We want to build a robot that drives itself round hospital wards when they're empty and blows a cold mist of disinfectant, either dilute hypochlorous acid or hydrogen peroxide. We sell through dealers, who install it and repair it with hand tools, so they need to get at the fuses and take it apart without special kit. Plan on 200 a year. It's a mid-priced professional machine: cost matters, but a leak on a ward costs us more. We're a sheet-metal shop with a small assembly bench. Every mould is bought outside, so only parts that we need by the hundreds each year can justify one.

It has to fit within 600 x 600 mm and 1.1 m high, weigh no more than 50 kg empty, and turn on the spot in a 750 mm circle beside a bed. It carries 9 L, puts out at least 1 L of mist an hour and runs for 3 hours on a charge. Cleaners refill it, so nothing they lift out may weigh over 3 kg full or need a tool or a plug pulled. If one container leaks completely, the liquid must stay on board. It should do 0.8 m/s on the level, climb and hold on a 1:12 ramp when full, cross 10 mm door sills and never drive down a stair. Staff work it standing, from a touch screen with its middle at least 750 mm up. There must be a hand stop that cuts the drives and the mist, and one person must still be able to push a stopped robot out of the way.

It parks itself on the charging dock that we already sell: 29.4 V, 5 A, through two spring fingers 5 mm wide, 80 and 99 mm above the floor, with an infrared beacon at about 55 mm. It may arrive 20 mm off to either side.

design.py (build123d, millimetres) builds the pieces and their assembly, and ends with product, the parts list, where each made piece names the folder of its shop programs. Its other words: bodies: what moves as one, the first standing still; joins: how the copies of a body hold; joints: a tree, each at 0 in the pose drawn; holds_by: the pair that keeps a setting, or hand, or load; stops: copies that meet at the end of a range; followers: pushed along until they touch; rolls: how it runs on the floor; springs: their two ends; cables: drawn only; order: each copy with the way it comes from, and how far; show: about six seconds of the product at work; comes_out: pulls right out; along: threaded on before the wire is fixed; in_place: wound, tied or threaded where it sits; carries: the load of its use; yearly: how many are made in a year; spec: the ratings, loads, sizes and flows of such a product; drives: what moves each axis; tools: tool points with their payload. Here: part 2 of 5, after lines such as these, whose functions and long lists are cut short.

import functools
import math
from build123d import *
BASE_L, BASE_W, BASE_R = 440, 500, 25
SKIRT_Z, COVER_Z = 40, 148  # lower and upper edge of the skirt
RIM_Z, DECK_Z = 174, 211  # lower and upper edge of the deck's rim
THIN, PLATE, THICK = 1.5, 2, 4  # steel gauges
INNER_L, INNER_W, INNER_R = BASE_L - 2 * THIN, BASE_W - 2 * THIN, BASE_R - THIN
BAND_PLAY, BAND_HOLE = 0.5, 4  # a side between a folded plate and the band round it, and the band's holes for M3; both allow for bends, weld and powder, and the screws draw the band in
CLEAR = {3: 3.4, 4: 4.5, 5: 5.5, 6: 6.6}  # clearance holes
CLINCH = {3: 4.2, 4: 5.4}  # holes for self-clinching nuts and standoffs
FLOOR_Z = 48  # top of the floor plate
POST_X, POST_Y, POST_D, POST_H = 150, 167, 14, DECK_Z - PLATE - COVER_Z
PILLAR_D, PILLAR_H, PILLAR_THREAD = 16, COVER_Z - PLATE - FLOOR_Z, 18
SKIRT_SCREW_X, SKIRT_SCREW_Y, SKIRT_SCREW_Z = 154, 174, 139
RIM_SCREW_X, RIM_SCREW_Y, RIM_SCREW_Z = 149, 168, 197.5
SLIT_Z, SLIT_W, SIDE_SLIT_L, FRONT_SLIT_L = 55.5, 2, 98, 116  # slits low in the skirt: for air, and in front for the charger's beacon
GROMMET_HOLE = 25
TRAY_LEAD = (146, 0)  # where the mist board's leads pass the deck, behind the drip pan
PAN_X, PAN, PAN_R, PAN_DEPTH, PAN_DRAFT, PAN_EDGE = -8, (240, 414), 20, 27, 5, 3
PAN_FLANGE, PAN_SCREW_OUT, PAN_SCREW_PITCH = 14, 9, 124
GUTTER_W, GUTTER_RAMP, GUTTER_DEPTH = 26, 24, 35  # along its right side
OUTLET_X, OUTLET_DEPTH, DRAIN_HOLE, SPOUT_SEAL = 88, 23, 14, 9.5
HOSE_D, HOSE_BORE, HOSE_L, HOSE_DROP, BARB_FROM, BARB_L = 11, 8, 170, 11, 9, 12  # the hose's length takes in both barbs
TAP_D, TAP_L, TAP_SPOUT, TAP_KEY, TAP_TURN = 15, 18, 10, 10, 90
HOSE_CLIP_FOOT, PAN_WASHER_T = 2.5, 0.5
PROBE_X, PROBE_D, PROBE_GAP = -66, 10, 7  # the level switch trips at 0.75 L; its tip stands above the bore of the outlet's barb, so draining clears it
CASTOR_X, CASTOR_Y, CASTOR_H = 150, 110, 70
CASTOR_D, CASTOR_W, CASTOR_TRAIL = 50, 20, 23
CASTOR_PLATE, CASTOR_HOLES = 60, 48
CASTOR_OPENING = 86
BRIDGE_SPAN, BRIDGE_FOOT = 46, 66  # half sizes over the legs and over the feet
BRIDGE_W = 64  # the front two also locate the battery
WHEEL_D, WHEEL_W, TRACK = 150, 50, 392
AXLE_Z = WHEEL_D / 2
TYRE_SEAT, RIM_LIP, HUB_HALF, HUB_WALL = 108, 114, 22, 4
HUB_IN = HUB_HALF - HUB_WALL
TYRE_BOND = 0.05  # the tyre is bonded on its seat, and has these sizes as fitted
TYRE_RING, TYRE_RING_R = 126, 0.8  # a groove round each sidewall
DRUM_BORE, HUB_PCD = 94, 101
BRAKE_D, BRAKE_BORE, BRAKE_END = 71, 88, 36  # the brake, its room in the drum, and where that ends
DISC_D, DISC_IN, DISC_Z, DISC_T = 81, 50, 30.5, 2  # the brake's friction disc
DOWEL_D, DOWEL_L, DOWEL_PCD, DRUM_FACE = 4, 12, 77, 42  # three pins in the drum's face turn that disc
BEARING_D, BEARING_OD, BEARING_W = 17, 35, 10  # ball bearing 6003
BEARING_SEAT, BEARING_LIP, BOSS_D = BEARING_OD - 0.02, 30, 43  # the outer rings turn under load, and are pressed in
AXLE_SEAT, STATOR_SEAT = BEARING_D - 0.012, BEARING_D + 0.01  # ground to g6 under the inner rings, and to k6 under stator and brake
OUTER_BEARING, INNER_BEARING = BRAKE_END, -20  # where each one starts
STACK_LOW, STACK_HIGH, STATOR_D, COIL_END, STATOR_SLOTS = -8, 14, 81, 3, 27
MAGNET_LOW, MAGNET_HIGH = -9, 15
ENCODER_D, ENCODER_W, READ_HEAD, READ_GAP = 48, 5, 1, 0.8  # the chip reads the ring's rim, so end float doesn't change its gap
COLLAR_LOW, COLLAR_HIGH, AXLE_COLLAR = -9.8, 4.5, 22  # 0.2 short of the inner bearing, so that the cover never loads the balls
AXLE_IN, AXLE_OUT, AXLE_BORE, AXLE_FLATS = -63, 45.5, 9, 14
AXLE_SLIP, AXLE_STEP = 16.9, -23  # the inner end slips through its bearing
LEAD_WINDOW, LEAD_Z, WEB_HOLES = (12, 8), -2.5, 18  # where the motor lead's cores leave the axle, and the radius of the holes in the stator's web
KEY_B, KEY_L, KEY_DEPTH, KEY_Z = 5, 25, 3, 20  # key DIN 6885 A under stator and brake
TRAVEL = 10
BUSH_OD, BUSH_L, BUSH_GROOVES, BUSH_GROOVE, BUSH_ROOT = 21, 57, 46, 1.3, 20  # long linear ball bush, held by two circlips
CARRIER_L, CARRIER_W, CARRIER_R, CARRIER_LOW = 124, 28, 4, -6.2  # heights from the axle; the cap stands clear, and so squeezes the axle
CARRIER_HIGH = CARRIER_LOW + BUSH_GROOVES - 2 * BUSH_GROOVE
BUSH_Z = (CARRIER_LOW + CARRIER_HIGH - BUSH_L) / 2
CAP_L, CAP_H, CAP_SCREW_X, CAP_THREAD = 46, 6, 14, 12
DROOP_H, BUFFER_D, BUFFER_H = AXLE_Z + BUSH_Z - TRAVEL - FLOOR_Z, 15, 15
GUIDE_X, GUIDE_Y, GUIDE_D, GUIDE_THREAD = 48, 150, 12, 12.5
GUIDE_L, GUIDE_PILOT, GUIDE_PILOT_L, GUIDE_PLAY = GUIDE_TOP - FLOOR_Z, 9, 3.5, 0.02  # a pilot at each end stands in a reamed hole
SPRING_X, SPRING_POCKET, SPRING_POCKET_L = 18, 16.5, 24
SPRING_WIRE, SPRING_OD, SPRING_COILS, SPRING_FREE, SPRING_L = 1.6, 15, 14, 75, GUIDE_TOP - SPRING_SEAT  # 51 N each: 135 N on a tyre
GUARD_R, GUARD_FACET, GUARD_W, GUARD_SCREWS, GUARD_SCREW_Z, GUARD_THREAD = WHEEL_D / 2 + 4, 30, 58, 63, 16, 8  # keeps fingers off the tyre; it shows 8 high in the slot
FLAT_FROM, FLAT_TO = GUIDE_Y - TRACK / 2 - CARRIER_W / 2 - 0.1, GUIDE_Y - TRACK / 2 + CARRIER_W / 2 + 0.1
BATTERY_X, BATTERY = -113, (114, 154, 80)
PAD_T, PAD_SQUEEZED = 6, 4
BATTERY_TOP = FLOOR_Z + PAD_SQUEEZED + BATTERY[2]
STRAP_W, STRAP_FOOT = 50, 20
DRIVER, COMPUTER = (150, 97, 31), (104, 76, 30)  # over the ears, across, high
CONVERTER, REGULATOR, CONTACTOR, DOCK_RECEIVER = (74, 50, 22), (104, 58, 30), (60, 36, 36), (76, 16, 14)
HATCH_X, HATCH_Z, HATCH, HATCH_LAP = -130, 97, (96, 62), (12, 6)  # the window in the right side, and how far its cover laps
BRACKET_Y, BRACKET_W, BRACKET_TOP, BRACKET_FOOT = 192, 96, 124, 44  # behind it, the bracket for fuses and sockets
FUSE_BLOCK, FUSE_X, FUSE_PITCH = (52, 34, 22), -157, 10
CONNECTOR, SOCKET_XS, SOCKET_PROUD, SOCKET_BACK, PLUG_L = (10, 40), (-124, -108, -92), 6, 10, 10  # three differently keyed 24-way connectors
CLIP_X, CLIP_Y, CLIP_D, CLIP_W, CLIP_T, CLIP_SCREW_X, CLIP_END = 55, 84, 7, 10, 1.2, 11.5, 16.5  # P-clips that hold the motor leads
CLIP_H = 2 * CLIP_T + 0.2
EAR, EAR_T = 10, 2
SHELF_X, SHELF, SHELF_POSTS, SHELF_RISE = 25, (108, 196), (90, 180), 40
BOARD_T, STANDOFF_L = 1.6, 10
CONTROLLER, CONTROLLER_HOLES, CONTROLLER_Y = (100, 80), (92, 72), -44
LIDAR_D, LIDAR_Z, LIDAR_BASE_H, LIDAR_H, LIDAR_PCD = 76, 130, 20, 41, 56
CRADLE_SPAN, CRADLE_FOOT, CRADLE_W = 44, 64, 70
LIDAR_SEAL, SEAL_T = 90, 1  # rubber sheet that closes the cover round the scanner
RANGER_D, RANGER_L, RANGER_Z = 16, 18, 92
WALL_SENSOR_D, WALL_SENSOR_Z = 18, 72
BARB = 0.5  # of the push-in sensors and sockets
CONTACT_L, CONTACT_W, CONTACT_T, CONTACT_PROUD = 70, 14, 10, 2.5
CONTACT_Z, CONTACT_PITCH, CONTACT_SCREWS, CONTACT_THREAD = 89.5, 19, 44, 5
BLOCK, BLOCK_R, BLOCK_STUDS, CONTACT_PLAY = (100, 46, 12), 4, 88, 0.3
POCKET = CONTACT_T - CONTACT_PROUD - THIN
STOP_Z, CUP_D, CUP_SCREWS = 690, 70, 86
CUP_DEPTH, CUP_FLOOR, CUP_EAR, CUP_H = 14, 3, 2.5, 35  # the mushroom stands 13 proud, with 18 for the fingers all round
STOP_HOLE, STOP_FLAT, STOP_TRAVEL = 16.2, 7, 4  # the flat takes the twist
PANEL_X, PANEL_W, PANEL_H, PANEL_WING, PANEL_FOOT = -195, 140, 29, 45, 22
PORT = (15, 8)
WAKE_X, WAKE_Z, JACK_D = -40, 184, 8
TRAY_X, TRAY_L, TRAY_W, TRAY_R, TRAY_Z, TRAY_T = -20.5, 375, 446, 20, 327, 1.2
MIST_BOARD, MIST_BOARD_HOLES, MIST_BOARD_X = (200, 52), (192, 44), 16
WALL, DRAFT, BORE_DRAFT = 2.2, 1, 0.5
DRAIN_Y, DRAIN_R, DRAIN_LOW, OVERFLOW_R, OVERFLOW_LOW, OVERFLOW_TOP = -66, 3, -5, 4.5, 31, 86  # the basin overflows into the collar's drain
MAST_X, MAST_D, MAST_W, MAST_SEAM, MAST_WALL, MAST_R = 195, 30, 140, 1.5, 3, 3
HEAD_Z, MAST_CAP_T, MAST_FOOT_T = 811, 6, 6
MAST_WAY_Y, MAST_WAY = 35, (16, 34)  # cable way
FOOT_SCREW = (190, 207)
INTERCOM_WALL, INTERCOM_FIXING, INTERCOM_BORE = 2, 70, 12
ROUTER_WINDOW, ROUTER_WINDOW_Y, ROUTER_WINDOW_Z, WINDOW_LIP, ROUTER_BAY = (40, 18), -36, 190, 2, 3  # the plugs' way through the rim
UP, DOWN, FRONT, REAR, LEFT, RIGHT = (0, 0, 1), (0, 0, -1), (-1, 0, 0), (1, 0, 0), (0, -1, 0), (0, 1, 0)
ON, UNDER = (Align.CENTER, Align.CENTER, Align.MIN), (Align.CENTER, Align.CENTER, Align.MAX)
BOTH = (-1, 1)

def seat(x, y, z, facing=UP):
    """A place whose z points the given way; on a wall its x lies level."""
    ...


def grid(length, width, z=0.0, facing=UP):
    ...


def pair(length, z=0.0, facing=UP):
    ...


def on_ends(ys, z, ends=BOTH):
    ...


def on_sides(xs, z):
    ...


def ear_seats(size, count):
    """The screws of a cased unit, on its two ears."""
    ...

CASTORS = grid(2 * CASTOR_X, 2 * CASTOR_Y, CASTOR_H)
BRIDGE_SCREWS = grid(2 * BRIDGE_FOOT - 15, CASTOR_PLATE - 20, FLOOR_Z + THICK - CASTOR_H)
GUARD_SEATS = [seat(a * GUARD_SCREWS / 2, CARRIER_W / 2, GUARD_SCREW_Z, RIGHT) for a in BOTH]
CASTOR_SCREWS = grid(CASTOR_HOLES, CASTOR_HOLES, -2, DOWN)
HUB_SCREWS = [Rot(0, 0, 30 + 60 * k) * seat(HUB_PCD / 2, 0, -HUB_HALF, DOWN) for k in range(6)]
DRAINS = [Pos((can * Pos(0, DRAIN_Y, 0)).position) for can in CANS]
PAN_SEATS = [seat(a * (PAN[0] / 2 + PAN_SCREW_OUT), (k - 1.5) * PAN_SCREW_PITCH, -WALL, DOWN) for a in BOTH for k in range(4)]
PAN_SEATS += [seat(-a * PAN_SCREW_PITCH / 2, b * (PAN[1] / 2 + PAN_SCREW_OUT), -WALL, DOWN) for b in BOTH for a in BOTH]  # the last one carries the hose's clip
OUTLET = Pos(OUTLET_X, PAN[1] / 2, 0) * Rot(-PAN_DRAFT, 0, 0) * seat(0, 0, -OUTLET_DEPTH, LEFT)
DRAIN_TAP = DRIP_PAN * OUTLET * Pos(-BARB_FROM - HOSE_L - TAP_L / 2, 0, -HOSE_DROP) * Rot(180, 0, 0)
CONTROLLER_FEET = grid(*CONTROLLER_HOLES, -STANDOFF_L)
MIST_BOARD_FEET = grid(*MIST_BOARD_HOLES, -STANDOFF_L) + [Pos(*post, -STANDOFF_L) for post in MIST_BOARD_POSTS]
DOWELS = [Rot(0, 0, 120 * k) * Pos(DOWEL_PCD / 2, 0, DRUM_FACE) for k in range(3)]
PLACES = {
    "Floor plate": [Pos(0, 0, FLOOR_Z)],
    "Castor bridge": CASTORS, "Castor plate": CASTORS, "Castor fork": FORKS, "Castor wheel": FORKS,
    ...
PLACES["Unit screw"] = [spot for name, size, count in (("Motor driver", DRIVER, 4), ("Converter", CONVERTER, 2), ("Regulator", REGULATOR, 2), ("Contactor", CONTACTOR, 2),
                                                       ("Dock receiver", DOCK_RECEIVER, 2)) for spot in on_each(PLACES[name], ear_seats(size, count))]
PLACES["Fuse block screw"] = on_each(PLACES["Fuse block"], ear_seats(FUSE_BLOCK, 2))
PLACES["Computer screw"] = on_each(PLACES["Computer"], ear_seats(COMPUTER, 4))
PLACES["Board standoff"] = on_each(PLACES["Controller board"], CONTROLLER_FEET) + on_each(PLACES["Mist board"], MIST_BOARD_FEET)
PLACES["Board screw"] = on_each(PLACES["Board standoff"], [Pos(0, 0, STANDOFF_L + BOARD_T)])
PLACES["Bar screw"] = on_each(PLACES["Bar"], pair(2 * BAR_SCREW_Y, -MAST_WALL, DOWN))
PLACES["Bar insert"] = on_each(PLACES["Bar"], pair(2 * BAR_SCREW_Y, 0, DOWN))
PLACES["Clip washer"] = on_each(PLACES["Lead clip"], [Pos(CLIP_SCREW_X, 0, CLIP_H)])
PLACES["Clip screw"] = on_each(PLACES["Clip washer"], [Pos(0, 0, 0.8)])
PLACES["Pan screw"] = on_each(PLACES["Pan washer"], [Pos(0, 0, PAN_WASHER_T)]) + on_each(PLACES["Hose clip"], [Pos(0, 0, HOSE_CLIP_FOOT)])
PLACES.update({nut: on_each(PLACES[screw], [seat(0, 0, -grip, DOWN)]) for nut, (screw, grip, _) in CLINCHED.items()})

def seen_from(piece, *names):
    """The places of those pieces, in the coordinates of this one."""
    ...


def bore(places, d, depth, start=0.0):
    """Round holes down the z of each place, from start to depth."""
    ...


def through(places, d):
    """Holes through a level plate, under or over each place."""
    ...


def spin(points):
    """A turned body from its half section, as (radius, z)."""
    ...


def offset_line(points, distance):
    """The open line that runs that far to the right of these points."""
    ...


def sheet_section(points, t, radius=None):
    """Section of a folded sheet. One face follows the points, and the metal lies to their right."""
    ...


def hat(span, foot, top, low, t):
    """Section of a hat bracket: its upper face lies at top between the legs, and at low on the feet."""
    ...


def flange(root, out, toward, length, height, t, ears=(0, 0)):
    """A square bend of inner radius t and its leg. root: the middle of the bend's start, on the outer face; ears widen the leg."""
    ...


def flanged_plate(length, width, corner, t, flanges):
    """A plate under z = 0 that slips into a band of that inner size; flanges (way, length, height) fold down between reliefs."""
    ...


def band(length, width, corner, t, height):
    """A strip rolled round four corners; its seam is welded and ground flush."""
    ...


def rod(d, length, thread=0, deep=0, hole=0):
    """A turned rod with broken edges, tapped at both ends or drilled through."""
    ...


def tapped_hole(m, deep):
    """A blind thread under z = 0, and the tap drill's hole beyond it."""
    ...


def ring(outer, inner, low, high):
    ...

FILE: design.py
# ================================================================ chassis
def wheel_windows(z, radius, track, width):
    """Openings for the tyres or their guards in a plate at that height, over the suspension's whole travel."""
    half = math.sqrt(radius ** 2 - (abs(z - AXLE_Z) - TRAVEL) ** 2)
    with BuildSketch() as windows:
        with GridLocations(0, track, 1, 2):
            RectangleRounded(2 * round(half) + 8, width, 6)
    return windows.sketch


def make_floor_plate():
    with BuildPart() as plate:
        with BuildSketch():
            RectangleRounded(INNER_L - 2, INNER_W - 2, INNER_R - 1)
            add(wheel_windows(FLOOR_Z, WHEEL_D / 2, TRACK + WHEEL_W, 2 * WHEEL_W + 6), mode=Mode.SUBTRACT)  # open to the sides, for the brakes
        extrude(amount=-THICK)
        through(CASTORS, CASTOR_OPENING)
        through(PLACES["Pillar"], CLEAR[6])
        through(PLACES["Guide"], GUIDE_PILOT)
        through(PLACES["Cliff sensor"], WALL_SENSOR_D)
        through(PLACES["Shelf standoff"], CLEAR[4])
        through(PLACES["Bridge screw"] + PLACES["Unit screw"] + PLACES["Strap screw"] + PLACES["Clip screw"] + PLACES["Bracket screw"], 4)
    return plate.part


def make_castor_bridge():
    with BuildPart() as bridge:
        extrude(Plane.XZ * hat(BRIDGE_SPAN, BRIDGE_FOOT, THICK, FLOOR_Z + THICK - CASTOR_H, THICK), amount=BRIDGE_W / 2, both=True)
        through(CASTOR_SCREWS, CLEAR[6])
        bore(BRIDGE_SCREWS, CLEAR[4], THICK)
    return bridge.part


def make_pillar():
    return rod(PILLAR_D, PILLAR_H, 6, PILLAR_THREAD)


def make_front_post():
    return rod(POST_D, POST_H, hole=CLEAR[6])


def make_rear_post():
    return rod(POST_D, POST_H - MAST_FOOT_T, hole=CLEAR[6])


def make_base_cover():
    with BuildPart() as cover:
        flanges = [(way, 2 * SKIRT_SCREW_X + 24, 14) for way in (LEFT, RIGHT)] + [(way, 2 * SKIRT_SCREW_Y + 24, 14) for way in (FRONT, REAR)]
        add(flanged_plate(INNER_L, INNER_W, INNER_R, PLATE, flanges))
        extrude(wheel_windows(COVER_Z - PLATE, GUARD_R + 3, 2 * GUIDE_Y + CARRIER_W + GUARD_W, GUARD_W + 7), amount=-PLATE, mode=Mode.SUBTRACT)
        through(PLACES["Lidar"], LIDAR_D + 2)
        through(PLACES["Pillar"], CLEAR[6])
        through(PLACES["Cradle screw"], CLEAR[3])
        through(PLACES["Panel screw"], CLINCH[3])
        through(PLACES["Grommet"][:2], GROMMET_HOLE)
        bore(seen_from("Base cover", "Skirt screw"), CLINCH[3], THIN + BAND_PLAY + PLATE)
    return cover.part


def make_skirt():
    with BuildPart() as skirt:
        add(band(BASE_L, BASE_W, BASE_R, THIN, COVER_Z - SKIRT_Z))
        bore(seen_from("Skirt", "Skirt screw"), BAND_HOLE, THIN)
        bore(seen_from("Skirt", "Hatch screw"), CLINCH[3], 2 * THIN)
        with BuildSketch(Plane(seen_from("Skirt", "Hatch")[0])):
            RectangleRounded(*HATCH, 5)
        extrude(amount=-THIN, mode=Mode.SUBTRACT)
        bore(seen_from("Skirt", "Ranger"), RANGER_D, THIN)
        bore(seen_from("Skirt", "Wall sensor"), WALL_SENSOR_D, THIN)
        bore(seen_from("Skirt", "Block stud"), 3, 0, -THIN)
        with BuildSketch(*[Plane(spot) for spot in seen_from("Skirt", "Charging contact")]):
            SlotOverall(CONTACT_L + 2, CONTACT_W + 2)
        extrude(amount=CONTACT_T, mode=Mode.SUBTRACT)
        for places, length in ((on_sides([0], SLIT_Z - SKIRT_Z), SIDE_SLIT_L), (on_ends([0], SLIT_Z - SKIRT_Z, [-1]), FRONT_SLIT_L)):
            with BuildSketch(*[Plane(spot) for spot in places]):
                SlotOverall(length, SLIT_W)
            extrude(amount=-THIN, mode=Mode.SUBTRACT)
    return skirt.part


def make_hatch():
    with BuildPart() as hatch:
        with BuildSketch():
            RectangleRounded(HATCH[0] + 2 * HATCH_LAP[0], HATCH[1] + 2 * HATCH_LAP[1], 6)
        extrude(amount=THIN)
        through(seen_from("Hatch", "Hatch screw"), CLEAR[3])
    return hatch.part


# ================================================================ suspension
PILOT_R = (GUIDE_PILOT - GUIDE_PLAY) / 2
GUIDE_END = [(PILOT_R - 0.4, -GUIDE_PILOT_L), (PILOT_R, 0.4 - GUIDE_PILOT_L), (PILOT_R, 0), (GUIDE_D / 2 - 0.3, 0), (GUIDE_D / 2, 0.3)]


def make_guide():
    with BuildPart() as guide:
        add(spin([(0, -GUIDE_PILOT_L), *GUIDE_END, *[(r, GUIDE_L - z) for r, z in GUIDE_END[::-1]], (0, GUIDE_L + GUIDE_PILOT_L)]))
        for end in (seat(0, 0, GUIDE_L + GUIDE_PILOT_L), seat(0, 0, -GUIDE_PILOT_L, DOWN)):
            add(end * tapped_hole(5, GUIDE_THREAD), mode=Mode.SUBTRACT)
    return guide.part


def make_carrier():
    with BuildPart() as carrier:
        with BuildSketch(Plane.XY.offset(CARRIER_LOW)):
            RectangleRounded(CARRIER_L, CARRIER_W, CARRIER_R)
        extrude(amount=CARRIER_HIGH - CARRIER_LOW)
        Box(BEARING_D, CARRIER_W, AXLE_FLATS, mode=Mode.SUBTRACT)  # seat for the axle's flat
        for spot in pair(2 * GUIDE_X):  # bush seats H7, with a lead-in at both ends
            r = BUSH_OD / 2
            add(spot * spin([(0, CARRIER_LOW), (r + 0.4, CARRIER_LOW), (r, CARRIER_LOW + 0.4), (r, CARRIER_HIGH - 0.4), (r + 0.4, CARRIER_HIGH), (0, CARRIER_HIGH)]), mode=Mode.SUBTRACT)
        bore(pair(2 * SPRING_X, CARRIER_HIGH), SPRING_POCKET, SPRING_POCKET_L)
        for spot in pair(2 * CAP_SCREW_X, CARRIER_LOW, DOWN):
            add(spot * tapped_hole(5, CAP_THREAD), mode=Mode.SUBTRACT)
        for spot in GUARD_SEATS:
            add(spot * tapped_hole(4, GUARD_THREAD), mode=Mode.SUBTRACT)
    return carrier.part


def make_wheel_guard():
    """A plate on the carrier with three leaves folded over the tyre."""
    root, half, low = GUARD_R - THIN, math.radians(GUARD_FACET / 2), GUARD_SCREW_Z - 6
    with BuildPart() as guard:
        with BuildSketch(Plane.XZ.offset(-CARRIER_W / 2)):
            corners = [(root / math.cos(half) * math.sin(k * half), root / math.cos(half) * math.cos(k * half)) for k in (3, 1, -1, -3)]
            Polygon((-GUARD_SCREWS / 2 - 7, low), (GUARD_SCREWS / 2 + 7, low), *corners, align=None)
        extrude(amount=-THIN)
        for k in (-2, 0, 2):
            out = Vector(math.sin(k * half), 0, math.cos(k * half))
            add(flange(out * root + Vector(0, CARRIER_W / 2, 0), out, RIGHT, round(2 * root * math.tan(half)) - 2, GUARD_W, THIN))
        bore(GUARD_SEATS, CLEAR[4], 0, -THIN)
    return guard.part


def make_axle_cap():
    with BuildPart() as cap:
        with BuildSketch():
            RectangleRounded(CAP_L, CARRIER_W, 2)
        extrude(amount=CAP_H)
        bore(pair(2 * CAP_SCREW_X, CAP_H), CLEAR[5], CAP_H)
    return cap.part


def make_spring_yoke():
    with BuildPart() as yoke:
        with BuildSketch():
            SlotCenterToCenter(2 * GUIDE_X, CARRIER_W - 4)
        extrude(amount=THICK)
        through(pair(2 * GUIDE_X), GUIDE_PILOT)
        through(pair(2 * SPRING_X), 6)
        through([Pos()], CLEAR[4])
    return yoke.part


def make_spring():
    return ring(SPRING_OD, SPRING_OD - 2 * SPRING_WIRE, 0, SPRING_L)


def make_droop_stop():
    return ring(BUSH_OD + 1, GUIDE_D + 1, 0, DROOP_H)


def make_buffer():
    with BuildPart() as buffer:
        Cylinder(BUFFER_D / 2, BUFFER_H, align=UNDER)
        fillet(buffer.edges().sort_by(Axis.Z)[0], 2)
        bore([Pos()], 4, 5)
    return buffer.part


def make_bush():
    with BuildPart() as bush:
        Cylinder(BUSH_OD / 2 - 0.005, BUSH_L, align=ON)
        chamfer(bush.edges().filter_by(GeomType.CIRCLE), 0.4)
        for low in (CARRIER_LOW - BUSH_Z - BUSH_GROOVE, CARRIER_HIGH - BUSH_Z):
            add(ring(BUSH_OD, BUSH_ROOT, low, low + BUSH_GROOVE), mode=Mode.SUBTRACT)
        bore([Pos(0, 0, BUSH_L)], GUIDE_D + 0.04, BUSH_L)
    return bush.part


def make_bush_circlip():  # DIN 471
    inner, lugs = BUSH_ROOT / 2, [(BUSH_ROOT / 2 + 1.3, b * 3.8) for b in BOTH]
    with BuildPart() as circlip:
        with BuildSketch():
            with Locations((-0.55, 0)):
                Circle(inner + 2.15)
            with Locations(*lugs):
                Rectangle(4.4, 4)
            Circle(inner, mode=Mode.SUBTRACT)
            Rectangle(BUSH_OD, 3.6, align=(Align.MIN, Align.CENTER), mode=Mode.SUBTRACT)
            with Locations(*lugs):
                Circle(1, mode=Mode.SUBTRACT)
        extrude(amount=1.2)
    return circlip.part


# ================================================================ hub wheel
AXLE_PROFILE = [(AXLE_SLIP / 2 - 0.5, AXLE_IN), (AXLE_SLIP / 2, AXLE_IN + 0.5), (AXLE_SLIP / 2, AXLE_STEP - 0.5), (AXLE_SEAT / 2, AXLE_STEP),
                (AXLE_SEAT / 2, COLLAR_LOW), (AXLE_COLLAR / 2, COLLAR_LOW), (AXLE_COLLAR / 2, COLLAR_HIGH), (STATOR_SEAT / 2, COLLAR_HIGH), (STATOR_SEAT / 2, BRAKE_END - 2),
                (AXLE_SEAT / 2, BRAKE_END - 1.5), (AXLE_SEAT / 2, AXLE_OUT - 0.5), (BEARING_D / 2 - 0.5, AXLE_OUT)]
AXLE_BORE_END, DRUM_NOSE = LEAD_Z + LEAD_WINDOW[0] / 2, OUTER_BEARING + BEARING_W + 3
DRUM_OUTSIDE = [(TYRE_SEAT / 2 - 0.5, -HUB_IN), (TYRE_SEAT / 2, 0.5 - HUB_IN), (TYRE_SEAT / 2, HUB_IN), (RIM_LIP / 2, HUB_IN), (RIM_LIP / 2, HUB_HALF - 1),
                (RIM_LIP / 2 - 1, HUB_HALF), (BRAKE_BORE / 2 + HUB_WALL, HUB_HALF), (BRAKE_BORE / 2 + HUB_WALL, DRUM_FACE - 2), (BRAKE_BORE / 2 + HUB_WALL - 2, DRUM_FACE),
                (BOSS_D / 2 + 6, DRUM_FACE), (BOSS_D / 2 - 3, DRUM_NOSE)]
DRUM_INSIDE = [(DRUM_BORE / 2 + 0.5, -HUB_IN), (DRUM_BORE / 2, 0.5 - HUB_IN), (DRUM_BORE / 2, MAGNET_HIGH), (BRAKE_BORE / 2, MAGNET_HIGH), (BRAKE_BORE / 2, BRAKE_END),
               (BEARING_SEAT / 2 + 0.5, BRAKE_END), (BEARING_SEAT / 2, BRAKE_END + 0.5), (BEARING_SEAT / 2, OUTER_BEARING + BEARING_W),
               (BEARING_LIP / 2, OUTER_BEARING + BEARING_W), (BEARING_LIP / 2, DRUM_NOSE - 2)]
SPIGOT_R, SPIGOT_Z, HUB_BOSS_Z = DRUM_BORE / 2 - 0.03, 2.5 - HUB_IN, INNER_BEARING + BEARING_W + 1
HUB_COVER_OUTSIDE = [(BOSS_D / 2 - 0.5, HUB_BOSS_Z), (BOSS_D / 2, HUB_BOSS_Z - 0.5), (BOSS_D / 2, SPIGOT_Z), (SPIGOT_R - 0.5, SPIGOT_Z), (SPIGOT_R, SPIGOT_Z - 0.5),
                     (SPIGOT_R, -HUB_IN), (RIM_LIP / 2, -HUB_IN), (RIM_LIP / 2, 1 - HUB_HALF), (RIM_LIP / 2 - 1, -HUB_HALF)]
HUB_COVER_INSIDE = [(BEARING_SEAT / 2 + 0.5, HUB_BOSS_Z), (BEARING_SEAT / 2, HUB_BOSS_Z - 0.5), (BEARING_SEAT / 2, INNER_BEARING), (BEARING_LIP / 2, INNER_BEARING), (BEARING_LIP / 2, -HUB_HALF)]
HUB_THREAD = 7.5


def make_axle():
    with BuildPart() as axle:
        lead_way = [(0, AXLE_BORE_END + 0.3 * AXLE_BORE), (AXLE_BORE / 2, AXLE_BORE_END), (AXLE_BORE / 2, AXLE_IN)]
        add(spin([*AXLE_PROFILE, (0, AXLE_OUT), *lead_way]))
        with Locations(*[(0, b * (AXLE_FLATS / 2 + 2), FLAT_FROM) for b in BOTH]):
            Box(AXLE_COLLAR, 4, FLAT_TO - FLAT_FROM, align=ON, mode=Mode.SUBTRACT)
        with BuildSketch(Plane((0, KEY_DEPTH - BEARING_D / 2, KEY_Z), x_dir=UP, z_dir=LEFT)):
            SlotOverall(KEY_L, KEY_B)
        extrude(amount=KEY_B, mode=Mode.SUBTRACT)
        with BuildSketch(Plane((0, -2, LEAD_Z), x_dir=UP, z_dir=LEFT)):
            SlotOverall(*LEAD_WINDOW)
        extrude(amount=AXLE_COLLAR, mode=Mode.SUBTRACT)
    return axle.part

def make_hub_drum():
    with BuildPart() as drum:
        add(spin([*DRUM_OUTSIDE, (0, DRUM_NOSE), (0, DRUM_NOSE - 2), *DRUM_INSIDE[::-1]]))
        for spot in HUB_SCREWS:
            add(spot * Pos(0, 0, -HUB_WALL) * tapped_hole(3, HUB_THREAD), mode=Mode.SUBTRACT)
        bore(DOWELS, DOWEL_D - 0.02, DRUM_FACE - BRAKE_END)
    return drum.part


def make_hub_cover():
    with BuildPart() as cover:
        add(spin([*HUB_COVER_OUTSIDE, *HUB_COVER_INSIDE[::-1]]))
        bore(HUB_SCREWS, CLEAR[3], HUB_WALL)
    return cover.part


def make_tyre():
    r, half, lip, inner = WHEEL_D / 2, WHEEL_W / 2, RIM_LIP / 2 + 0.5, TYRE_SEAT / 2 + TYRE_BOND
    with BuildPart() as tyre:
        with BuildSketch(Plane.XZ):
            with BuildLine():
                Polyline((r - 8, -half), (lip + 1, -half), (lip, -HUB_HALF), (lip, -HUB_IN), (inner, -HUB_IN), (inner, HUB_IN),
                         (lip, HUB_IN), (lip, HUB_HALF), (lip + 1, half), (r - 8, half))
                ThreePointArc((r - 8, half), (r, 0), (r - 8, -half))
            make_face()
            with Locations(*[(TYRE_RING / 2, b * half) for b in BOTH]):
                Circle(TYRE_RING_R, mode=Mode.SUBTRACT)
        revolve(axis=Axis.Z)
    return tyre.part


def make_lead_sleeve():  # lines the axle's window
    with BuildPart() as sleeve:
        with BuildSketch():
            SlotOverall(*[size + 0.2 for size in LEAD_WINDOW])
            SlotOverall(*[size - 1.2 for size in LEAD_WINDOW], mode=Mode.SUBTRACT)
        extrude(amount=8)
    return sleeve.part


def make_stator():
    r, middle = STATOR_D / 2, (STACK_LOW + STACK_HIGH) / 2
    with BuildPart() as stator:
        add(spin([(BEARING_D / 2, COLLAR_HIGH), (14, COLLAR_HIGH), (14, 8), (22, 8), (22, STACK_LOW), (26, STACK_LOW), (26, STACK_HIGH), (22, STACK_HIGH), (22, 12), (14, 12),
                  (14, HUB_IN), (BEARING_D / 2, HUB_IN)]))
        with Locations((0, 0, middle)):
            with PolarLocations(r - 8.2, STATOR_SLOTS):  # teeth
                Box(16, 4, STACK_HIGH - STACK_LOW)
            with PolarLocations(r - 7.5, STATOR_SLOTS):  # coils
                Box(10, 6, STACK_HIGH - STACK_LOW + 2 * COIL_END)
            with PolarLocations(WEB_HOLES, 6, start_angle=30):
                Cylinder(3, 40, mode=Mode.SUBTRACT)
        with Locations((0, -BEARING_D / 2, middle)):
            Box(KEY_B, 4.6, 40, mode=Mode.SUBTRACT)  # keyway
    return stator.part


def make_brake():
    """Magnet, springs and armature on one side of the disc, the end plate on the other."""
    r, neck, low, high = BRAKE_D / 2, DISC_IN / 2 - 0.2, DISC_Z - 0.05, DISC_Z + DISC_T + 0.05
    with BuildPart() as brake:
        add(spin([(BEARING_D / 2, HUB_IN), (r, HUB_IN), (r, low), (neck, low), (neck, high), (r, high), (r, BRAKE_END - 1), (11.2, BRAKE_END - 1), (11.2, BRAKE_END),
                  (BEARING_D / 2, BRAKE_END)]))
        with Locations((0, -BEARING_D / 2, HUB_IN)):
            Box(KEY_B, 4.6, BRAKE_END - HUB_IN, align=ON, mode=Mode.SUBTRACT)  # keyway
    return brake.part


def make_brake_disc():
    with BuildPart() as disc:
        add(ring(DISC_D, DISC_IN, DISC_Z, DISC_Z + DISC_T))
        with BuildSketch(Plane.XY.offset(DISC_Z)):
            with PolarLocations(DISC_D / 2, 3):
                SlotCenterToCenter(DISC_D - DOWEL_PCD, DOWEL_D + 0.1)
        extrude(amount=DISC_T, mode=Mode.SUBTRACT)
    return disc.part


def make_brake_pin():  # ISO 2338
    with BuildPart() as pin:
        Cylinder(DOWEL_D / 2, DOWEL_L, align=ON)
        chamfer(pin.edges().filter_by(GeomType.CIRCLE), 0.4)
    return pin.part


def make_magnet_ring():
    with BuildPart() as rotor:
        add(ring(DRUM_BORE - 0.06, STATOR_D + 7, MAGNET_LOW, MAGNET_HIGH))
        with Locations((0, 0, MAGNET_LOW + 1)):
            with PolarLocations(STATOR_D / 2 + 2.5, 30):
                Box(4, 7.5, MAGNET_HIGH - MAGNET_LOW - 2, align=ON)
    return rotor.part


def make_hall_board():
    top = STACK_LOW - COIL_END
    with BuildPart() as board:
        add(ring(STATOR_D - 1, ENCODER_D + 2, top - BOARD_T, top))
        with Locations((0, 0, top)):
            with PolarLocations(STATOR_D / 2 - 1.3, 3, 180 / STATOR_SLOTS, 9 * 360 / STATOR_SLOTS):  # Hall sensors in every third slot's mouth, 1 from the magnets
                Box(1.5, 3, 8, align=ON)
        with Locations((0, -ENCODER_D / 2 - READ_GAP, top - BOARD_T)):
            Box(5, 3, READ_HEAD, align=(Align.CENTER, Align.MAX, Align.MAX))
    return board.part


def make_encoder_ring():
    return ring(ENCODER_D, BOSS_D + 0.06, SPIGOT_Z, SPIGOT_Z + ENCODER_W)


def make_key():
    with BuildPart() as key:
        with BuildSketch():
            SlotOverall(KEY_L, KEY_B)
        extrude(amount=KEY_B)
    return key.part


def make_bearing_inner():
    return ring(22.8, BEARING_D, 0, BEARING_W)


def make_bearing_outer():
    return spin([(11.45, 0.3), (14.6, 0.3), (14.6, 0), (BEARING_OD / 2, 0), (BEARING_OD / 2, BEARING_W), (14.6, BEARING_W), (14.6, BEARING_W - 0.3), (11.45, BEARING_W - 0.3)])


# ================================================================ castor
CASTOR_AXLE = Location((-CASTOR_TRAIL, 0, CASTOR_D / 2 - CASTOR_H), (90, 0, 0))


def make_castor_plate():
    with BuildPart() as plate:
        with BuildSketch():
            RectangleRounded(CASTOR_PLATE, CASTOR_PLATE, 5)
        extrude(amount=-2)
        through(CASTOR_SCREWS, 6.2)
        add(spin([(0, -2), (14.4, -2), (18.4, -5.6), (4, -5.6), (4, -12.2), (5.8, -12.2), (3.6, -14), (0, -14)]))  # ball race and king pin
    return plate.part


def make_castor_fork():
    with BuildPart() as fork:
        with BuildSketch(Plane.YZ):
            with Locations((0, -10 - CASTOR_H)):
                RectangleRounded(29, 2 * CASTOR_H, 5)
                RectangleRounded(25, 2 * CASTOR_H - 4, 3, mode=Mode.SUBTRACT)
        extrude(amount=CASTOR_D, both=True)
        with BuildSketch(Plane.XZ):
            Polygon((20, -10), (-20, -10), (-CASTOR_TRAIL - 8, -44), (-CASTOR_TRAIL - 4, -52), (-CASTOR_TRAIL + 5, -52), (20, -18), align=None)
        extrude(amount=CASTOR_D, both=True, mode=Mode.INTERSECT)
        with Locations((0, 0, -10)):
            Cone(20, 18.4, 4, align=ON)  # lower ball race
            Cylinder(4.1, 24, mode=Mode.SUBTRACT)
        with Locations(CASTOR_AXLE):
            Cylinder(3, 30)
        for b in BOTH:  # bolt head and nut
            with BuildSketch(Plane(CASTOR_AXLE).offset(b * 14.5)):
                RegularPolygon(4.8, 6, major_radius=False)
            extrude(amount=b * 3.9)
    return fork.part


def make_castor_wheel():
    with BuildPart() as wheel:
        with Locations(CASTOR_AXLE):
            Cylinder(CASTOR_D / 2, CASTOR_W)
        fillet(wheel.edges().filter_by(GeomType.CIRCLE), 3.2)
        with Locations(*[CASTOR_AXLE * Pos(0, 0, b * CASTOR_W / 2) for b in BOTH]):
            Cylinder(16.5, 6, mode=Mode.SUBTRACT)
        with Locations(CASTOR_AXLE):
            Cylinder(7.4, 24.6)
            Cylinder(3.1, 50, mode=Mode.SUBTRACT)
    return wheel.part


# ================================================================ electrics in the base
def make_battery():
    with BuildPart() as pack:
        Box(*BATTERY, align=ON)
        fillet(pack.edges(), 4)
    return pack.part


def make_battery_pad():
    with BuildPart() as pad:
        with BuildSketch():
            RectangleRounded(BATTERY[0] - 10, BATTERY[1] - 30, 5)
        extrude(amount=PAD_T)
    return pad.part


def make_battery_strap():
    span = BATTERY[0] / 2 + PLATE
    with BuildPart() as strap:
        extrude(Plane.XZ * hat(span, span + STRAP_FOOT, BATTERY_TOP + PLATE - FLOOR_Z, PLATE, PLATE), amount=STRAP_W / 2, both=True)
        through(seen_from("Battery pad", "Strap screw"), CLEAR[4])
    return strap.part


def cased_unit(size, count, screw, fins=0):
    """A bought unit in a case with two screwed ears."""
    length, width, height = size
    with BuildPart() as unit:
        Box(length - 2 * EAR, width, height, align=ON)
        chamfer(unit.edges().group_by(Axis.Z)[-1], 1.5)
        Box(length, width, EAR_T, align=ON)
        through(ear_seats(size, count), CLEAR[screw])
        if fins:
            with Locations((0, 0, height)):
                with GridLocations((length - 2 * EAR - 8) / fins, 0, fins, 1):
                    Box(3, width, 4, align=UNDER, mode=Mode.SUBTRACT)
    return unit.part


def make_motor_driver():
    return cased_unit(DRIVER, 4, 4, 14)


def make_computer():
    return cased_unit(COMPUTER, 4, 3, 10)


def make_converter():
    return cased_unit(CONVERTER, 2, 4, 6)


def make_contactor():
    return cased_unit(CONTACTOR, 2, 4)


def make_regulator():
    return cased_unit(REGULATOR, 2, 4, 9)


def make_dock_receiver():
    with BuildPart() as receiver:
        add(cased_unit(DOCK_RECEIVER, 2, 4))
        bore([seat(b * 20, DOCK_RECEIVER[1] / 2, SLIT_Z - FLOOR_Z, RIGHT) for b in BOTH], 5, 2)  # its two eyes
    return receiver.part


def make_fuse_block():
    with BuildPart() as block:
        add(cased_unit(FUSE_BLOCK, 2, 4))
        with Locations((0, 0, FUSE_BLOCK[2])):
            with GridLocations(FUSE_PITCH, 0, 3, 1):
                Box(5, 19, 9, align=ON)  # blade fuses, which stand proud to be gripped
    return block.part


def make_service_bracket():
    with BuildPart() as bracket:
        extrude(Plane.YZ * sheet_section([(BRACKET_FOOT, PLATE), (0, PLATE), (0, BRACKET_TOP - FLOOR_Z)][::-1], PLATE), amount=BRACKET_W / 2, both=True)
        bore(seen_from("Service bracket", "Bracket screw"), CLEAR[4], PLATE)
        bore(seen_from("Service bracket", "Fuse block screw"), CLINCH[4], EAR_T + PLATE)
        with Locations(*seen_from("Service bracket", "Harness socket")):
            Box(*CONNECTOR, PLATE, align=UNDER, mode=Mode.SUBTRACT)
    return bracket.part


def make_harness_socket():
    with BuildPart() as socket:
        Box(CONNECTOR[0] + 2, CONNECTOR[1] + 2, SOCKET_PROUD, align=ON)
        Box(*CONNECTOR, PLATE + SOCKET_BACK, align=UNDER)
        with BuildSketch(Plane.YZ):  # barbs behind the bracket
            with Locations((0, -PLATE)):
                Trapezoid(CONNECTOR[1] + 2 * BARB, 3, 75, rotation=180, align=(Align.CENTER, Align.MIN))
        extrude(amount=2, both=True)
        Box(CONNECTOR[0] - 2, CONNECTOR[1] - 2, SOCKET_PROUD, align=ON, mode=Mode.SUBTRACT)
    return socket.part


def make_harness_plug():
    with BuildPart() as plug:
        Box(CONNECTOR[0] - 2, CONNECTOR[1] - 2, SOCKET_PROUD, align=ON)
        with Locations((0, 0, SOCKET_PROUD)):
            Box(CONNECTOR[0] + 2, CONNECTOR[1] + 2, PLUG_L, align=ON)
    return plug.part


def make_lead_clip():
    r, bend = (CLIP_D + CLIP_T) / 2, 1 + CLIP_T / 2  # to the middle of the band
    middle, upper = r + CLIP_T / 2, CLIP_H - CLIP_T / 2
    fall = math.asin((middle - upper - bend) / (r + bend))
    knee = (r + bend) * math.cos(fall)
    with BuildPart() as clip:
        with BuildLine(Plane.XZ) as path:
            Line((CLIP_END, CLIP_T / 2), (0, CLIP_T / 2))
            CenterArc((0, middle), r, -90, -270 - math.degrees(fall))
            CenterArc((knee, upper + bend), bend, 180 - math.degrees(fall), 90 + math.degrees(fall))
            Line((knee, upper), (CLIP_END, upper))
        with BuildSketch(Plane((CLIP_END, 0, CLIP_T / 2), x_dir=RIGHT, z_dir=FRONT)):
            Rectangle(CLIP_W, CLIP_T)
        sweep(path=path.line)
        through([Pos(CLIP_SCREW_X, 0)], 4.4)
        fillet(clip.edges().filter_by(Axis.Z).group_by(Axis.X)[-1], 4)
    return clip.part


def make_shelf():
    with BuildPart() as shelf:
        with BuildSketch():
            RectangleRounded(SHELF[0] + 4, SHELF[1], 5)
        extrude(amount=-PLATE)
        through(grid(*SHELF_POSTS), CLEAR[4])
        through(seen_from("Shelf", "Computer screw") + seen_from("Shelf", "Board standoff")[:4], CLINCH[3])
    return shelf.part


def bare_board(size, feet):
    with BuildPart() as board:
        Box(*size, BOARD_T, align=ON)
        through(feet, 3.2)
    return board.part


def make_controller_board():
    return bare_board(CONTROLLER, CONTROLLER_FEET)


def make_mist_board():
    return bare_board(MIST_BOARD, MIST_BOARD_FEET)


# ================================================================ sensors and controls
def make_lidar_cradle():
    with BuildPart() as cradle:
        extrude(Plane.YZ * hat(CRADLE_SPAN, CRADLE_FOOT, 0, COVER_Z - PLATE - LIDAR_Z, PLATE), amount=CRADLE_W / 2, both=True)
        through(PLACES["Lidar screw"], CLEAR[3])
        through([Pos()], 16)
        bore(seen_from("Lidar", "Cradle screw"), CLINCH[3], 2 * PLATE)
    return cradle.part


def make_lidar_base():
    with BuildPart() as base:
        Cylinder(LIDAR_D / 2, LIDAR_BASE_H, align=ON)
        chamfer(base.edges().sort_by(Axis.Z)[-1], 1)
        Cylinder(8, LIDAR_BASE_H + 10, align=ON)  # spindle
        bore(seen_from("Lidar", "Lidar screw"), 3, PLATE + 6)
    return base.part


def make_lidar_rotor():
    low = LIDAR_BASE_H + 0.3
    with BuildPart() as rotor:
        add(spin([(8.05, low), (LIDAR_D / 2 - 3, low), (LIDAR_D / 2 - 2, LIDAR_H - 2), (LIDAR_D / 2 - 4, LIDAR_H), (0, LIDAR_H), (0, low + 10), (8.05, low + 10)]))
        bore([seat(-LIDAR_D / 2, b * 11, low + 12, FRONT) for b in BOTH], 10, 8)  # laser and lens
    return rotor.part


def make_lidar_seal():
    with BuildPart() as seal:
        with BuildSketch():
            RectangleRounded(LIDAR_SEAL, LIDAR_SEAL, 30)
            Circle(LIDAR_D / 2 - 0.4, mode=Mode.SUBTRACT)
        extrude(amount=SEAL_T)
    return seal.part


def barbed(r, t=THIN):  # a rubber sleeve's rib behind the sheet
    return [(r, 0), (r, -t), (r + BARB, -t), (r, -t - 3)]


def make_ranger():
    r = RANGER_D / 2
    return spin([(0, 0.4), (r - 1.5, 0.4), (r - 1.5, 1), (r + 1, 1), (r + 1.5, 0), *barbed(r), (r, 1 - RANGER_L), (r - 1, -RANGER_L), (0, -RANGER_L)])


def infrared_sensor(t):
    r = WALL_SENSOR_D / 2
    return spin([(0, 4), (r - 4, 3.5), (r, 2), (r + 1, 0), *barbed(r, t), (r, 1 - RANGER_L), (r - 1, -RANGER_L), (0, -RANGER_L)])


def make_wall_sensor():
    return infrared_sensor(THIN)


def make_cliff_sensor():
    return infrared_sensor(THICK)


def make_charging_contact():
    with BuildPart() as contact:
        with BuildSketch():
            SlotOverall(CONTACT_L, CONTACT_W)
        extrude(amount=CONTACT_T)
        chamfer(contact.edges().group_by(Axis.Z)[-1], 1)
        for spot in pair(CONTACT_SCREWS, 0, DOWN):
            add(spot * tapped_hole(3, CONTACT_THREAD), mode=Mode.SUBTRACT)
    return contact.part


def make_contact_block():
    with BuildPart() as block:
        with BuildSketch():
            RectangleRounded(BLOCK[0], BLOCK[1], BLOCK_R)
        extrude(amount=-BLOCK[2])
        with BuildSketch():
            with GridLocations(0, CONTACT_PITCH, 1, 2):
                SlotOverall(CONTACT_L + CONTACT_PLAY, CONTACT_W + CONTACT_PLAY)
        extrude(amount=-POCKET, mode=Mode.SUBTRACT)
        bore(grid(CONTACT_SCREWS, CONTACT_PITCH) + pair(BLOCK_STUDS), CLEAR[3], BLOCK[2])
    return block.part


def make_stop_cup():
    r, floor = CUP_D / 2, -CUP_DEPTH - CUP_FLOOR
    with BuildPart() as cup:
        Cylinder(r, CUP_H, align=UNDER)
        with BuildSketch(Plane.XY.offset(-CUP_H)):  # ears, which lie on the mast
            SlotCenterToCenter(CUP_SCREWS, 9)
        extrude(amount=CUP_EAR)
        bore([Pos()], CUP_D - 2 * PLATE, CUP_DEPTH)
        bore([Pos()], CUP_D - 2 * PLATE, CUP_H, -floor)  # room for the switch and its lead
        with BuildSketch():
            Circle(STOP_HOLE / 2)
            with Locations((0, STOP_FLAT + 0.1)):
                Rectangle(STOP_HOLE, 2, align=(Align.CENTER, Align.MIN), mode=Mode.SUBTRACT)
        extrude(amount=floor, mode=Mode.SUBTRACT)
        bore(pair(CUP_SCREWS), CLEAR[3], CUP_H)
    return cup.part


def make_stop_body():
    with BuildPart() as body:
        Cylinder(10, 5, align=ON)
        Cylinder(8, 12, align=UNDER)
        with Locations((0, STOP_FLAT + 1, 0)):
            Box(16, 2, 12, align=UNDER, mode=Mode.SUBTRACT)
        bore([Pos(0, 0, 5)], 13.2, 1 + STOP_TRAVEL)
        with Locations((0, 0, -12)):
            Box(11, 11, 16, align=UNDER)  # the two contact blocks
    return body.part


def make_stop_head():
    return spin([(0, 4), (6.5, 4), (6.5, 13), (15, 17), (15, 23), (12, 26), (0, 27)])


def hex_nut(d, flats, low, high):
    with BuildPart() as nut:
        with BuildSketch(Plane.XY.offset(low)):
            RegularPolygon(flats / 2, 6, major_radius=False)
            Circle(d / 2, mode=Mode.SUBTRACT)
        extrude(amount=high - low)
    return nut.part


def push_button(barrel, head, head_h, depth):
    r = barrel / 2
    return spin([(0, head_h + 0.3), (0.75 * r, head_h + 0.3), (0.75 * r, head_h - 0.5), (0.85 * r, head_h - 0.5), (0.85 * r, head_h), (head / 2 - 0.8, head_h),
                 (head / 2, head_h - 0.8), (head / 2, 0), (r, 0), (r, -12), (r - 1, -12), (r - 1, -depth), (0, -depth)])


def make_service_port():
    with BuildPart() as port:
        Box(PORT[0] + 3, PORT[1] + 3, 1, align=ON)
        Box(*PORT, 16, align=UNDER)
        with BuildSketch(Plane.XZ):  # barbs behind the panel
            with Locations((0, -THIN)):
                Trapezoid(PORT[0] + 2 * BARB, 3, 75, rotation=180, align=(Align.CENTER, Align.MIN))
        extrude(amount=2, both=True)
        with Locations((0, 0, 1)):
            Box(12.5, 5.1, 10, align=UNDER, mode=Mode.SUBTRACT)  # USB type A mouth
    return port.part


def make_charge_socket():
    r = JACK_D / 2
    return spin([(0, -7), (2.8, -7), (2.8, 2), (5, 2), (5, 0), (r, 0), (r, -8), (3.25, -8), (3.25, -13), (0, -13)])


def make_switch_panel():
    flat = PANEL_W - 4 * THIN
    with BuildPart() as panel:
        with Locations((0, 0, 2 * THIN)):
            Box(THIN, flat, PANEL_H - 2 * THIN, align=(Align.MIN, Align.CENTER, Align.MIN))
        add(flange((0, 0, 2 * THIN), DOWN, REAR, flat - 2 * THIN, PANEL_FOOT, THIN))
        for b in BOTH:
            add(flange((0, b * flat / 2, (PANEL_H + 3 * THIN) / 2), (0, b, 0), REAR, PANEL_H - 3 * THIN, PANEL_WING, THIN))
        bore(seen_from("Switch panel", "Panel screw"), CLEAR[3], THIN)
        bore(seen_from("Switch panel", "Power button"), 19.25, THIN)
        bore(seen_from("Switch panel", "Small button")[:1], 12.2, THIN)
        with Locations(*seen_from("Switch panel", "Service port")):
            Box(*PORT, THIN, align=UNDER, mode=Mode.SUBTRACT)
    return panel.part


def grommet(hole, inner, t=PLATE):
    r = hole / 2
    return spin([(inner / 2, 2), (r + 2, 2), (r + 3, 1), (r + 3, 0), (r, 0), (r, -t), (r + 1, -t), (r + 1, -t - 0.5), (r - 1, -t - 2.5), (inner / 2, -t - 2.5)])


def make_grommet():  # filled with silicone once the leads are in
    return grommet(GROMMET_HOLE, GROMMET_HOLE - 6)


def make_mast_grommet():
    return grommet(INTERCOM_BORE, INTERCOM_BORE - 3, MAST_WALL)


def make_spout_grommet():
    return grommet(DRAIN_HOLE, SPOUT_SEAL)


def router_window(more):
    with BuildSketch() as window:
        SlotOverall(*[size + 2 * more for size in ROUTER_WINDOW])
    return window.sketch


def make_router_grommet():
    with BuildPart() as lining:
        extrude(router_window(0), amount=THIN)
        for z in (-WINDOW_LIP, THIN):
            extrude(Plane.XY.offset(z) * router_window(WINDOW_LIP if z < 0 else 1), amount=WINDOW_LIP)
        chamfer(lining.edges().group_by(Axis.Z)[-1], 1.5)
        extrude(router_window(-WINDOW_LIP), amount=THIN + WINDOW_LIP, both=True, mode=Mode.SUBTRACT)
    return lining.part


# ================================================================ drip pan
def pan_outline(more):
    with BuildSketch() as outline:
        RectangleRounded(PAN[0] + 2 * more, PAN[1] + 2 * more, PAN_R + more)
    return outline.sketch


def pan_form(skin, margin):
    """The pan's room under a slab that reaches margin beyond it, all grown by skin."""
    side, gutter = PAN[1] / 2 + PAN_FLANGE, PAN[1] / 2 - GUTTER_W
    floor = offset_line([(-side, -PAN_DEPTH), (gutter - GUTTER_RAMP, -PAN_DEPTH), (gutter, -GUTTER_DEPTH), (side, -GUTTER_DEPTH)], skin)
    with BuildPart() as form:
        extrude(Plane.YX * Rot(0, 0, 90) * pan_outline(skin), amount=2 * GUTTER_DEPTH, taper=PAN_DRAFT)
        with BuildSketch(Plane.YZ) as section:
            Polygon(*floor, (side, 0), (-side, 0), align=None)
            for corner, r in ((floor[1], PAN_R - skin), (floor[2], PAN_R + skin)):
                fillet(section.vertices().sort_by_distance(corner)[0], r)
        extrude(amount=PAN[0], both=True, mode=Mode.INTERSECT)
        fillet([edge for edge in form.edges() if edge.bounding_box().max.Z < 1 - PAN_DEPTH and (abs(edge.center().X) > 1 or abs(edge.center().Y) > PAN[1] / 2 - PAN_R / 2)], PAN_EDGE + skin)
        extrude(Plane.XY.offset(-skin) * pan_outline(margin), amount=10)
        fillet(form.faces().filter_by(Plane.XY).sort_by(Axis.Z)[-2].inner_wires()[0].edges(), PAN_EDGE + WALL - skin)
    return form.part


def make_drip_pan():
    with BuildPart() as pan:
        add(pan_form(WALL, PAN_FLANGE))
        add(pan_form(0, 2 * PAN_FLANGE), mode=Mode.SUBTRACT)
        bore(PAN_SEATS, BAND_HOLE, WALL)
        bore([OUTLET], DRAIN_HOLE, 2 * WALL, -1)
    return pan.part


def make_pan_seal():
    with BuildPart() as seal:
        with BuildSketch():
            add(pan_outline(PAN_FLANGE))
            add(pan_outline(PAN_EDGE), mode=Mode.SUBTRACT)
        extrude(amount=SEAL_T)
        through(PAN_SEATS, CLEAR[3])
    return seal.part


def make_drain_elbow():
    """Snaps into the pan's wall from outside."""
    r, barb = DRAIN_HOLE / 2, seat(0, 0, -HOSE_DROP, FRONT)
    with BuildPart() as elbow:
        add(spin([(0, 3), (r - 0.3, 3), (r + BARB, 0), (r + 0.2, 0), (r + 0.2, -WALL), (r + 2, -WALL), (r + 2, -WALL - 1.5), (r, -WALL - 1.5), (r, -HOSE_DROP - 5), (0, -HOSE_DROP - 5)]))
        with Locations(barb):
            Cylinder(HOSE_BORE / 2 + 0.2, BARB_FROM + BARB_L, align=ON)
        bore([Pos(0, 0, 3)], DRAIN_HOLE - 4, HOSE_DROP + 6.5)
        bore([barb], 2 * DRAIN_R, 0, -BARB_FROM - BARB_L)
    return elbow.part


def make_drain_hose():
    with BuildPart() as hose:
        add(seat(0, 0, -HOSE_DROP, FRONT) * ring(HOSE_D, HOSE_BORE, BARB_FROM, BARB_FROM + HOSE_L))
    return hose.part


def make_drain_tap():
    with BuildPart() as tap:
        Box(TAP_L, TAP_D, TAP_D)
        fillet(tap.edges().filter_by(Axis.X), 2)
        for way, length in ((REAR, BARB_L), (FRONT, TAP_SPOUT)):
            with Locations(seat(0, 0, 0, way)):
                Cylinder(HOSE_BORE / 2 + 0.2, TAP_L / 2 + length, align=ON)
                Cylinder(DRAIN_R, TAP_L / 2 + length, align=ON, mode=Mode.SUBTRACT)
        bore([Pos(0, 0, TAP_D / 2)], TAP_KEY, TAP_D - 2)
    return tap.part


def make_drain_tap_key():
    """Shut as drawn."""
    with BuildPart() as key:
        with Locations((0, 0, 2 - TAP_D / 2)):
            Cylinder(TAP_KEY / 2 - 0.02, TAP_D, align=ON)
        with Locations((0, 0, TAP_D / 2 + 1)):
            Box(3, TAP_L, 8, align=ON)  # wing
        Cylinder(DRAIN_R, TAP_D, rotation=(90, 0, 0), mode=Mode.SUBTRACT)
    return key.part


def make_hose_clip():
    middle = PLACES["Hose clip"][0].position.Z - DRAIN_TAP.position.Z
    with BuildPart() as clip:
        with BuildSketch(Plane.YZ):
            Rectangle(8, middle, align=(Align.CENTER, Align.MIN))
            with Locations((0, middle)):
                Circle(HOSE_D / 2 + 1.5)
                Circle(HOSE_D / 2, mode=Mode.SUBTRACT)
                Rectangle(HOSE_D - 3, HOSE_D, align=(Align.CENTER, Align.MIN), mode=Mode.SUBTRACT)
        extrude(amount=CLIP_W / 2, both=True)
        bore([Pos(0, 0, middle)], 6.2, middle - HOSE_CLIP_FOOT)
        through([Pos()], CLEAR[3])
    return clip.part


def make_level_switch():
    r, tip = PROBE_D / 2, PROBE_GAP - PAN_DEPTH - SEAL_T - PLATE
    return spin([(0, tip), (r - 1, tip + r - 1), (r - 1, -10), (r, -10), (r, 0), (r + 3, 0), (r + 3, 3), (r, 3), (r, 9), (0, 9)])

# ================================================================ deck and tray
def mast_way(t):
    """The cable way through the plates at the mast's ends."""
    with BuildSketch() as way:
        with Locations((0, MAST_WAY_Y)):
            SlotOverall(MAST_WAY[1], MAST_WAY[0], rotation=90)
    return extrude(way.sketch, amount=t, both=True, mode=Mode.PRIVATE)


def make_deck_plate():
    with BuildPart() as deck:
        flanges = [(way, 2 * RIM_SCREW_X + 24, 19) for way in (LEFT, RIGHT)] + [(way, 2 * RIM_SCREW_Y + 24, 28) for way in (FRONT, REAR)]
        add(flanged_plate(INNER_L, INNER_W, INNER_R, PLATE, flanges))
        through(PLACES["Post screw"] + PLACES["Mast bottom screw"], CLEAR[6])
        through(PLACES["Foot screw"] + PLACES["Tray pillar"], CLEAR[4])
        through(PLACES["Collar screw"], CLINCH[4])
        through(PLACES["Grommet"][2:], GROMMET_HOLE)
        through(DRAINS, DRAIN_HOLE)
        through(PLACES["Pan nut"], CLINCH[3])
        through(PLACES["Level switch"], PROBE_D + 0.3)
        add(Pos(MAST_X, 0, 0) * mast_way(PLATE), mode=Mode.SUBTRACT)
        bore(seen_from("Deck plate", "Rim screw"), CLINCH[3], THIN + BAND_PLAY + PLATE)
        bore(seen_from("Deck plate", "Router screw"), CLEAR[4], PLATE)
        with BuildSketch(Plane(seen_from("Deck plate", "Router grommet")[0])):  # the flange stands clear of the router's grommet
            RectangleRounded(*[size + 3 * WINDOW_LIP for size in ROUTER_WINDOW], 4)
        extrude(amount=THIN + BAND_PLAY + PLATE, mode=Mode.SUBTRACT)
    return deck.part


def make_deck_rim():
    with BuildPart() as rim:
        add(band(BASE_L, BASE_W, BASE_R, THIN, DECK_Z - RIM_Z))
        bore(seen_from("Deck rim", "Rim screw"), BAND_HOLE, THIN)
        bore(seen_from("Deck rim", "Router screw"), CLEAR[5], PLATE + BAND_PLAY + THIN)
        extrude(seen_from("Deck rim", "Router grommet")[0] * router_window(0), amount=THIN, mode=Mode.SUBTRACT)
        bore(seen_from("Deck rim", "Small button")[1:], 12.2, THIN)
        bore(seen_from("Deck rim", "Charge socket"), JACK_D + 0.2, THIN)
    return rim.part


def make_mast_foot():
    front, step, rear = POST_X - MAST_X - 14, -22, 17
    with BuildPart() as foot:
        with BuildSketch() as outline:
            half = [(front, POST_Y + 14), (step, POST_Y + 14), (step, FOOT_SCREW[1] + 11), (rear, FOOT_SCREW[1] + 11)]
            Polygon(*[(x, -y) for x, y in half], *half[::-1], align=None)
            fillet(outline.vertices(), 5)
            with Locations((front, TRAY_LEAD[1])):  # clears the deck's grommet
                SlotCenterToCenter(2 * (TRAY_LEAD[0] - MAST_X - front), GROMMET_HOLE + 5, mode=Mode.SUBTRACT)
        extrude(amount=-MAST_FOOT_T)
        through(seen_from("Mast foot", "Rear post", "Mast bottom screw"), CLEAR[6])
        through(seen_from("Mast foot", "Foot screw"), 4)
        add(mast_way(MAST_FOOT_T), mode=Mode.SUBTRACT)
    return foot.part


def make_tray_wall():
    return band(TRAY_L, TRAY_W, TRAY_R, TRAY_T, TRAY_Z - DECK_Z)
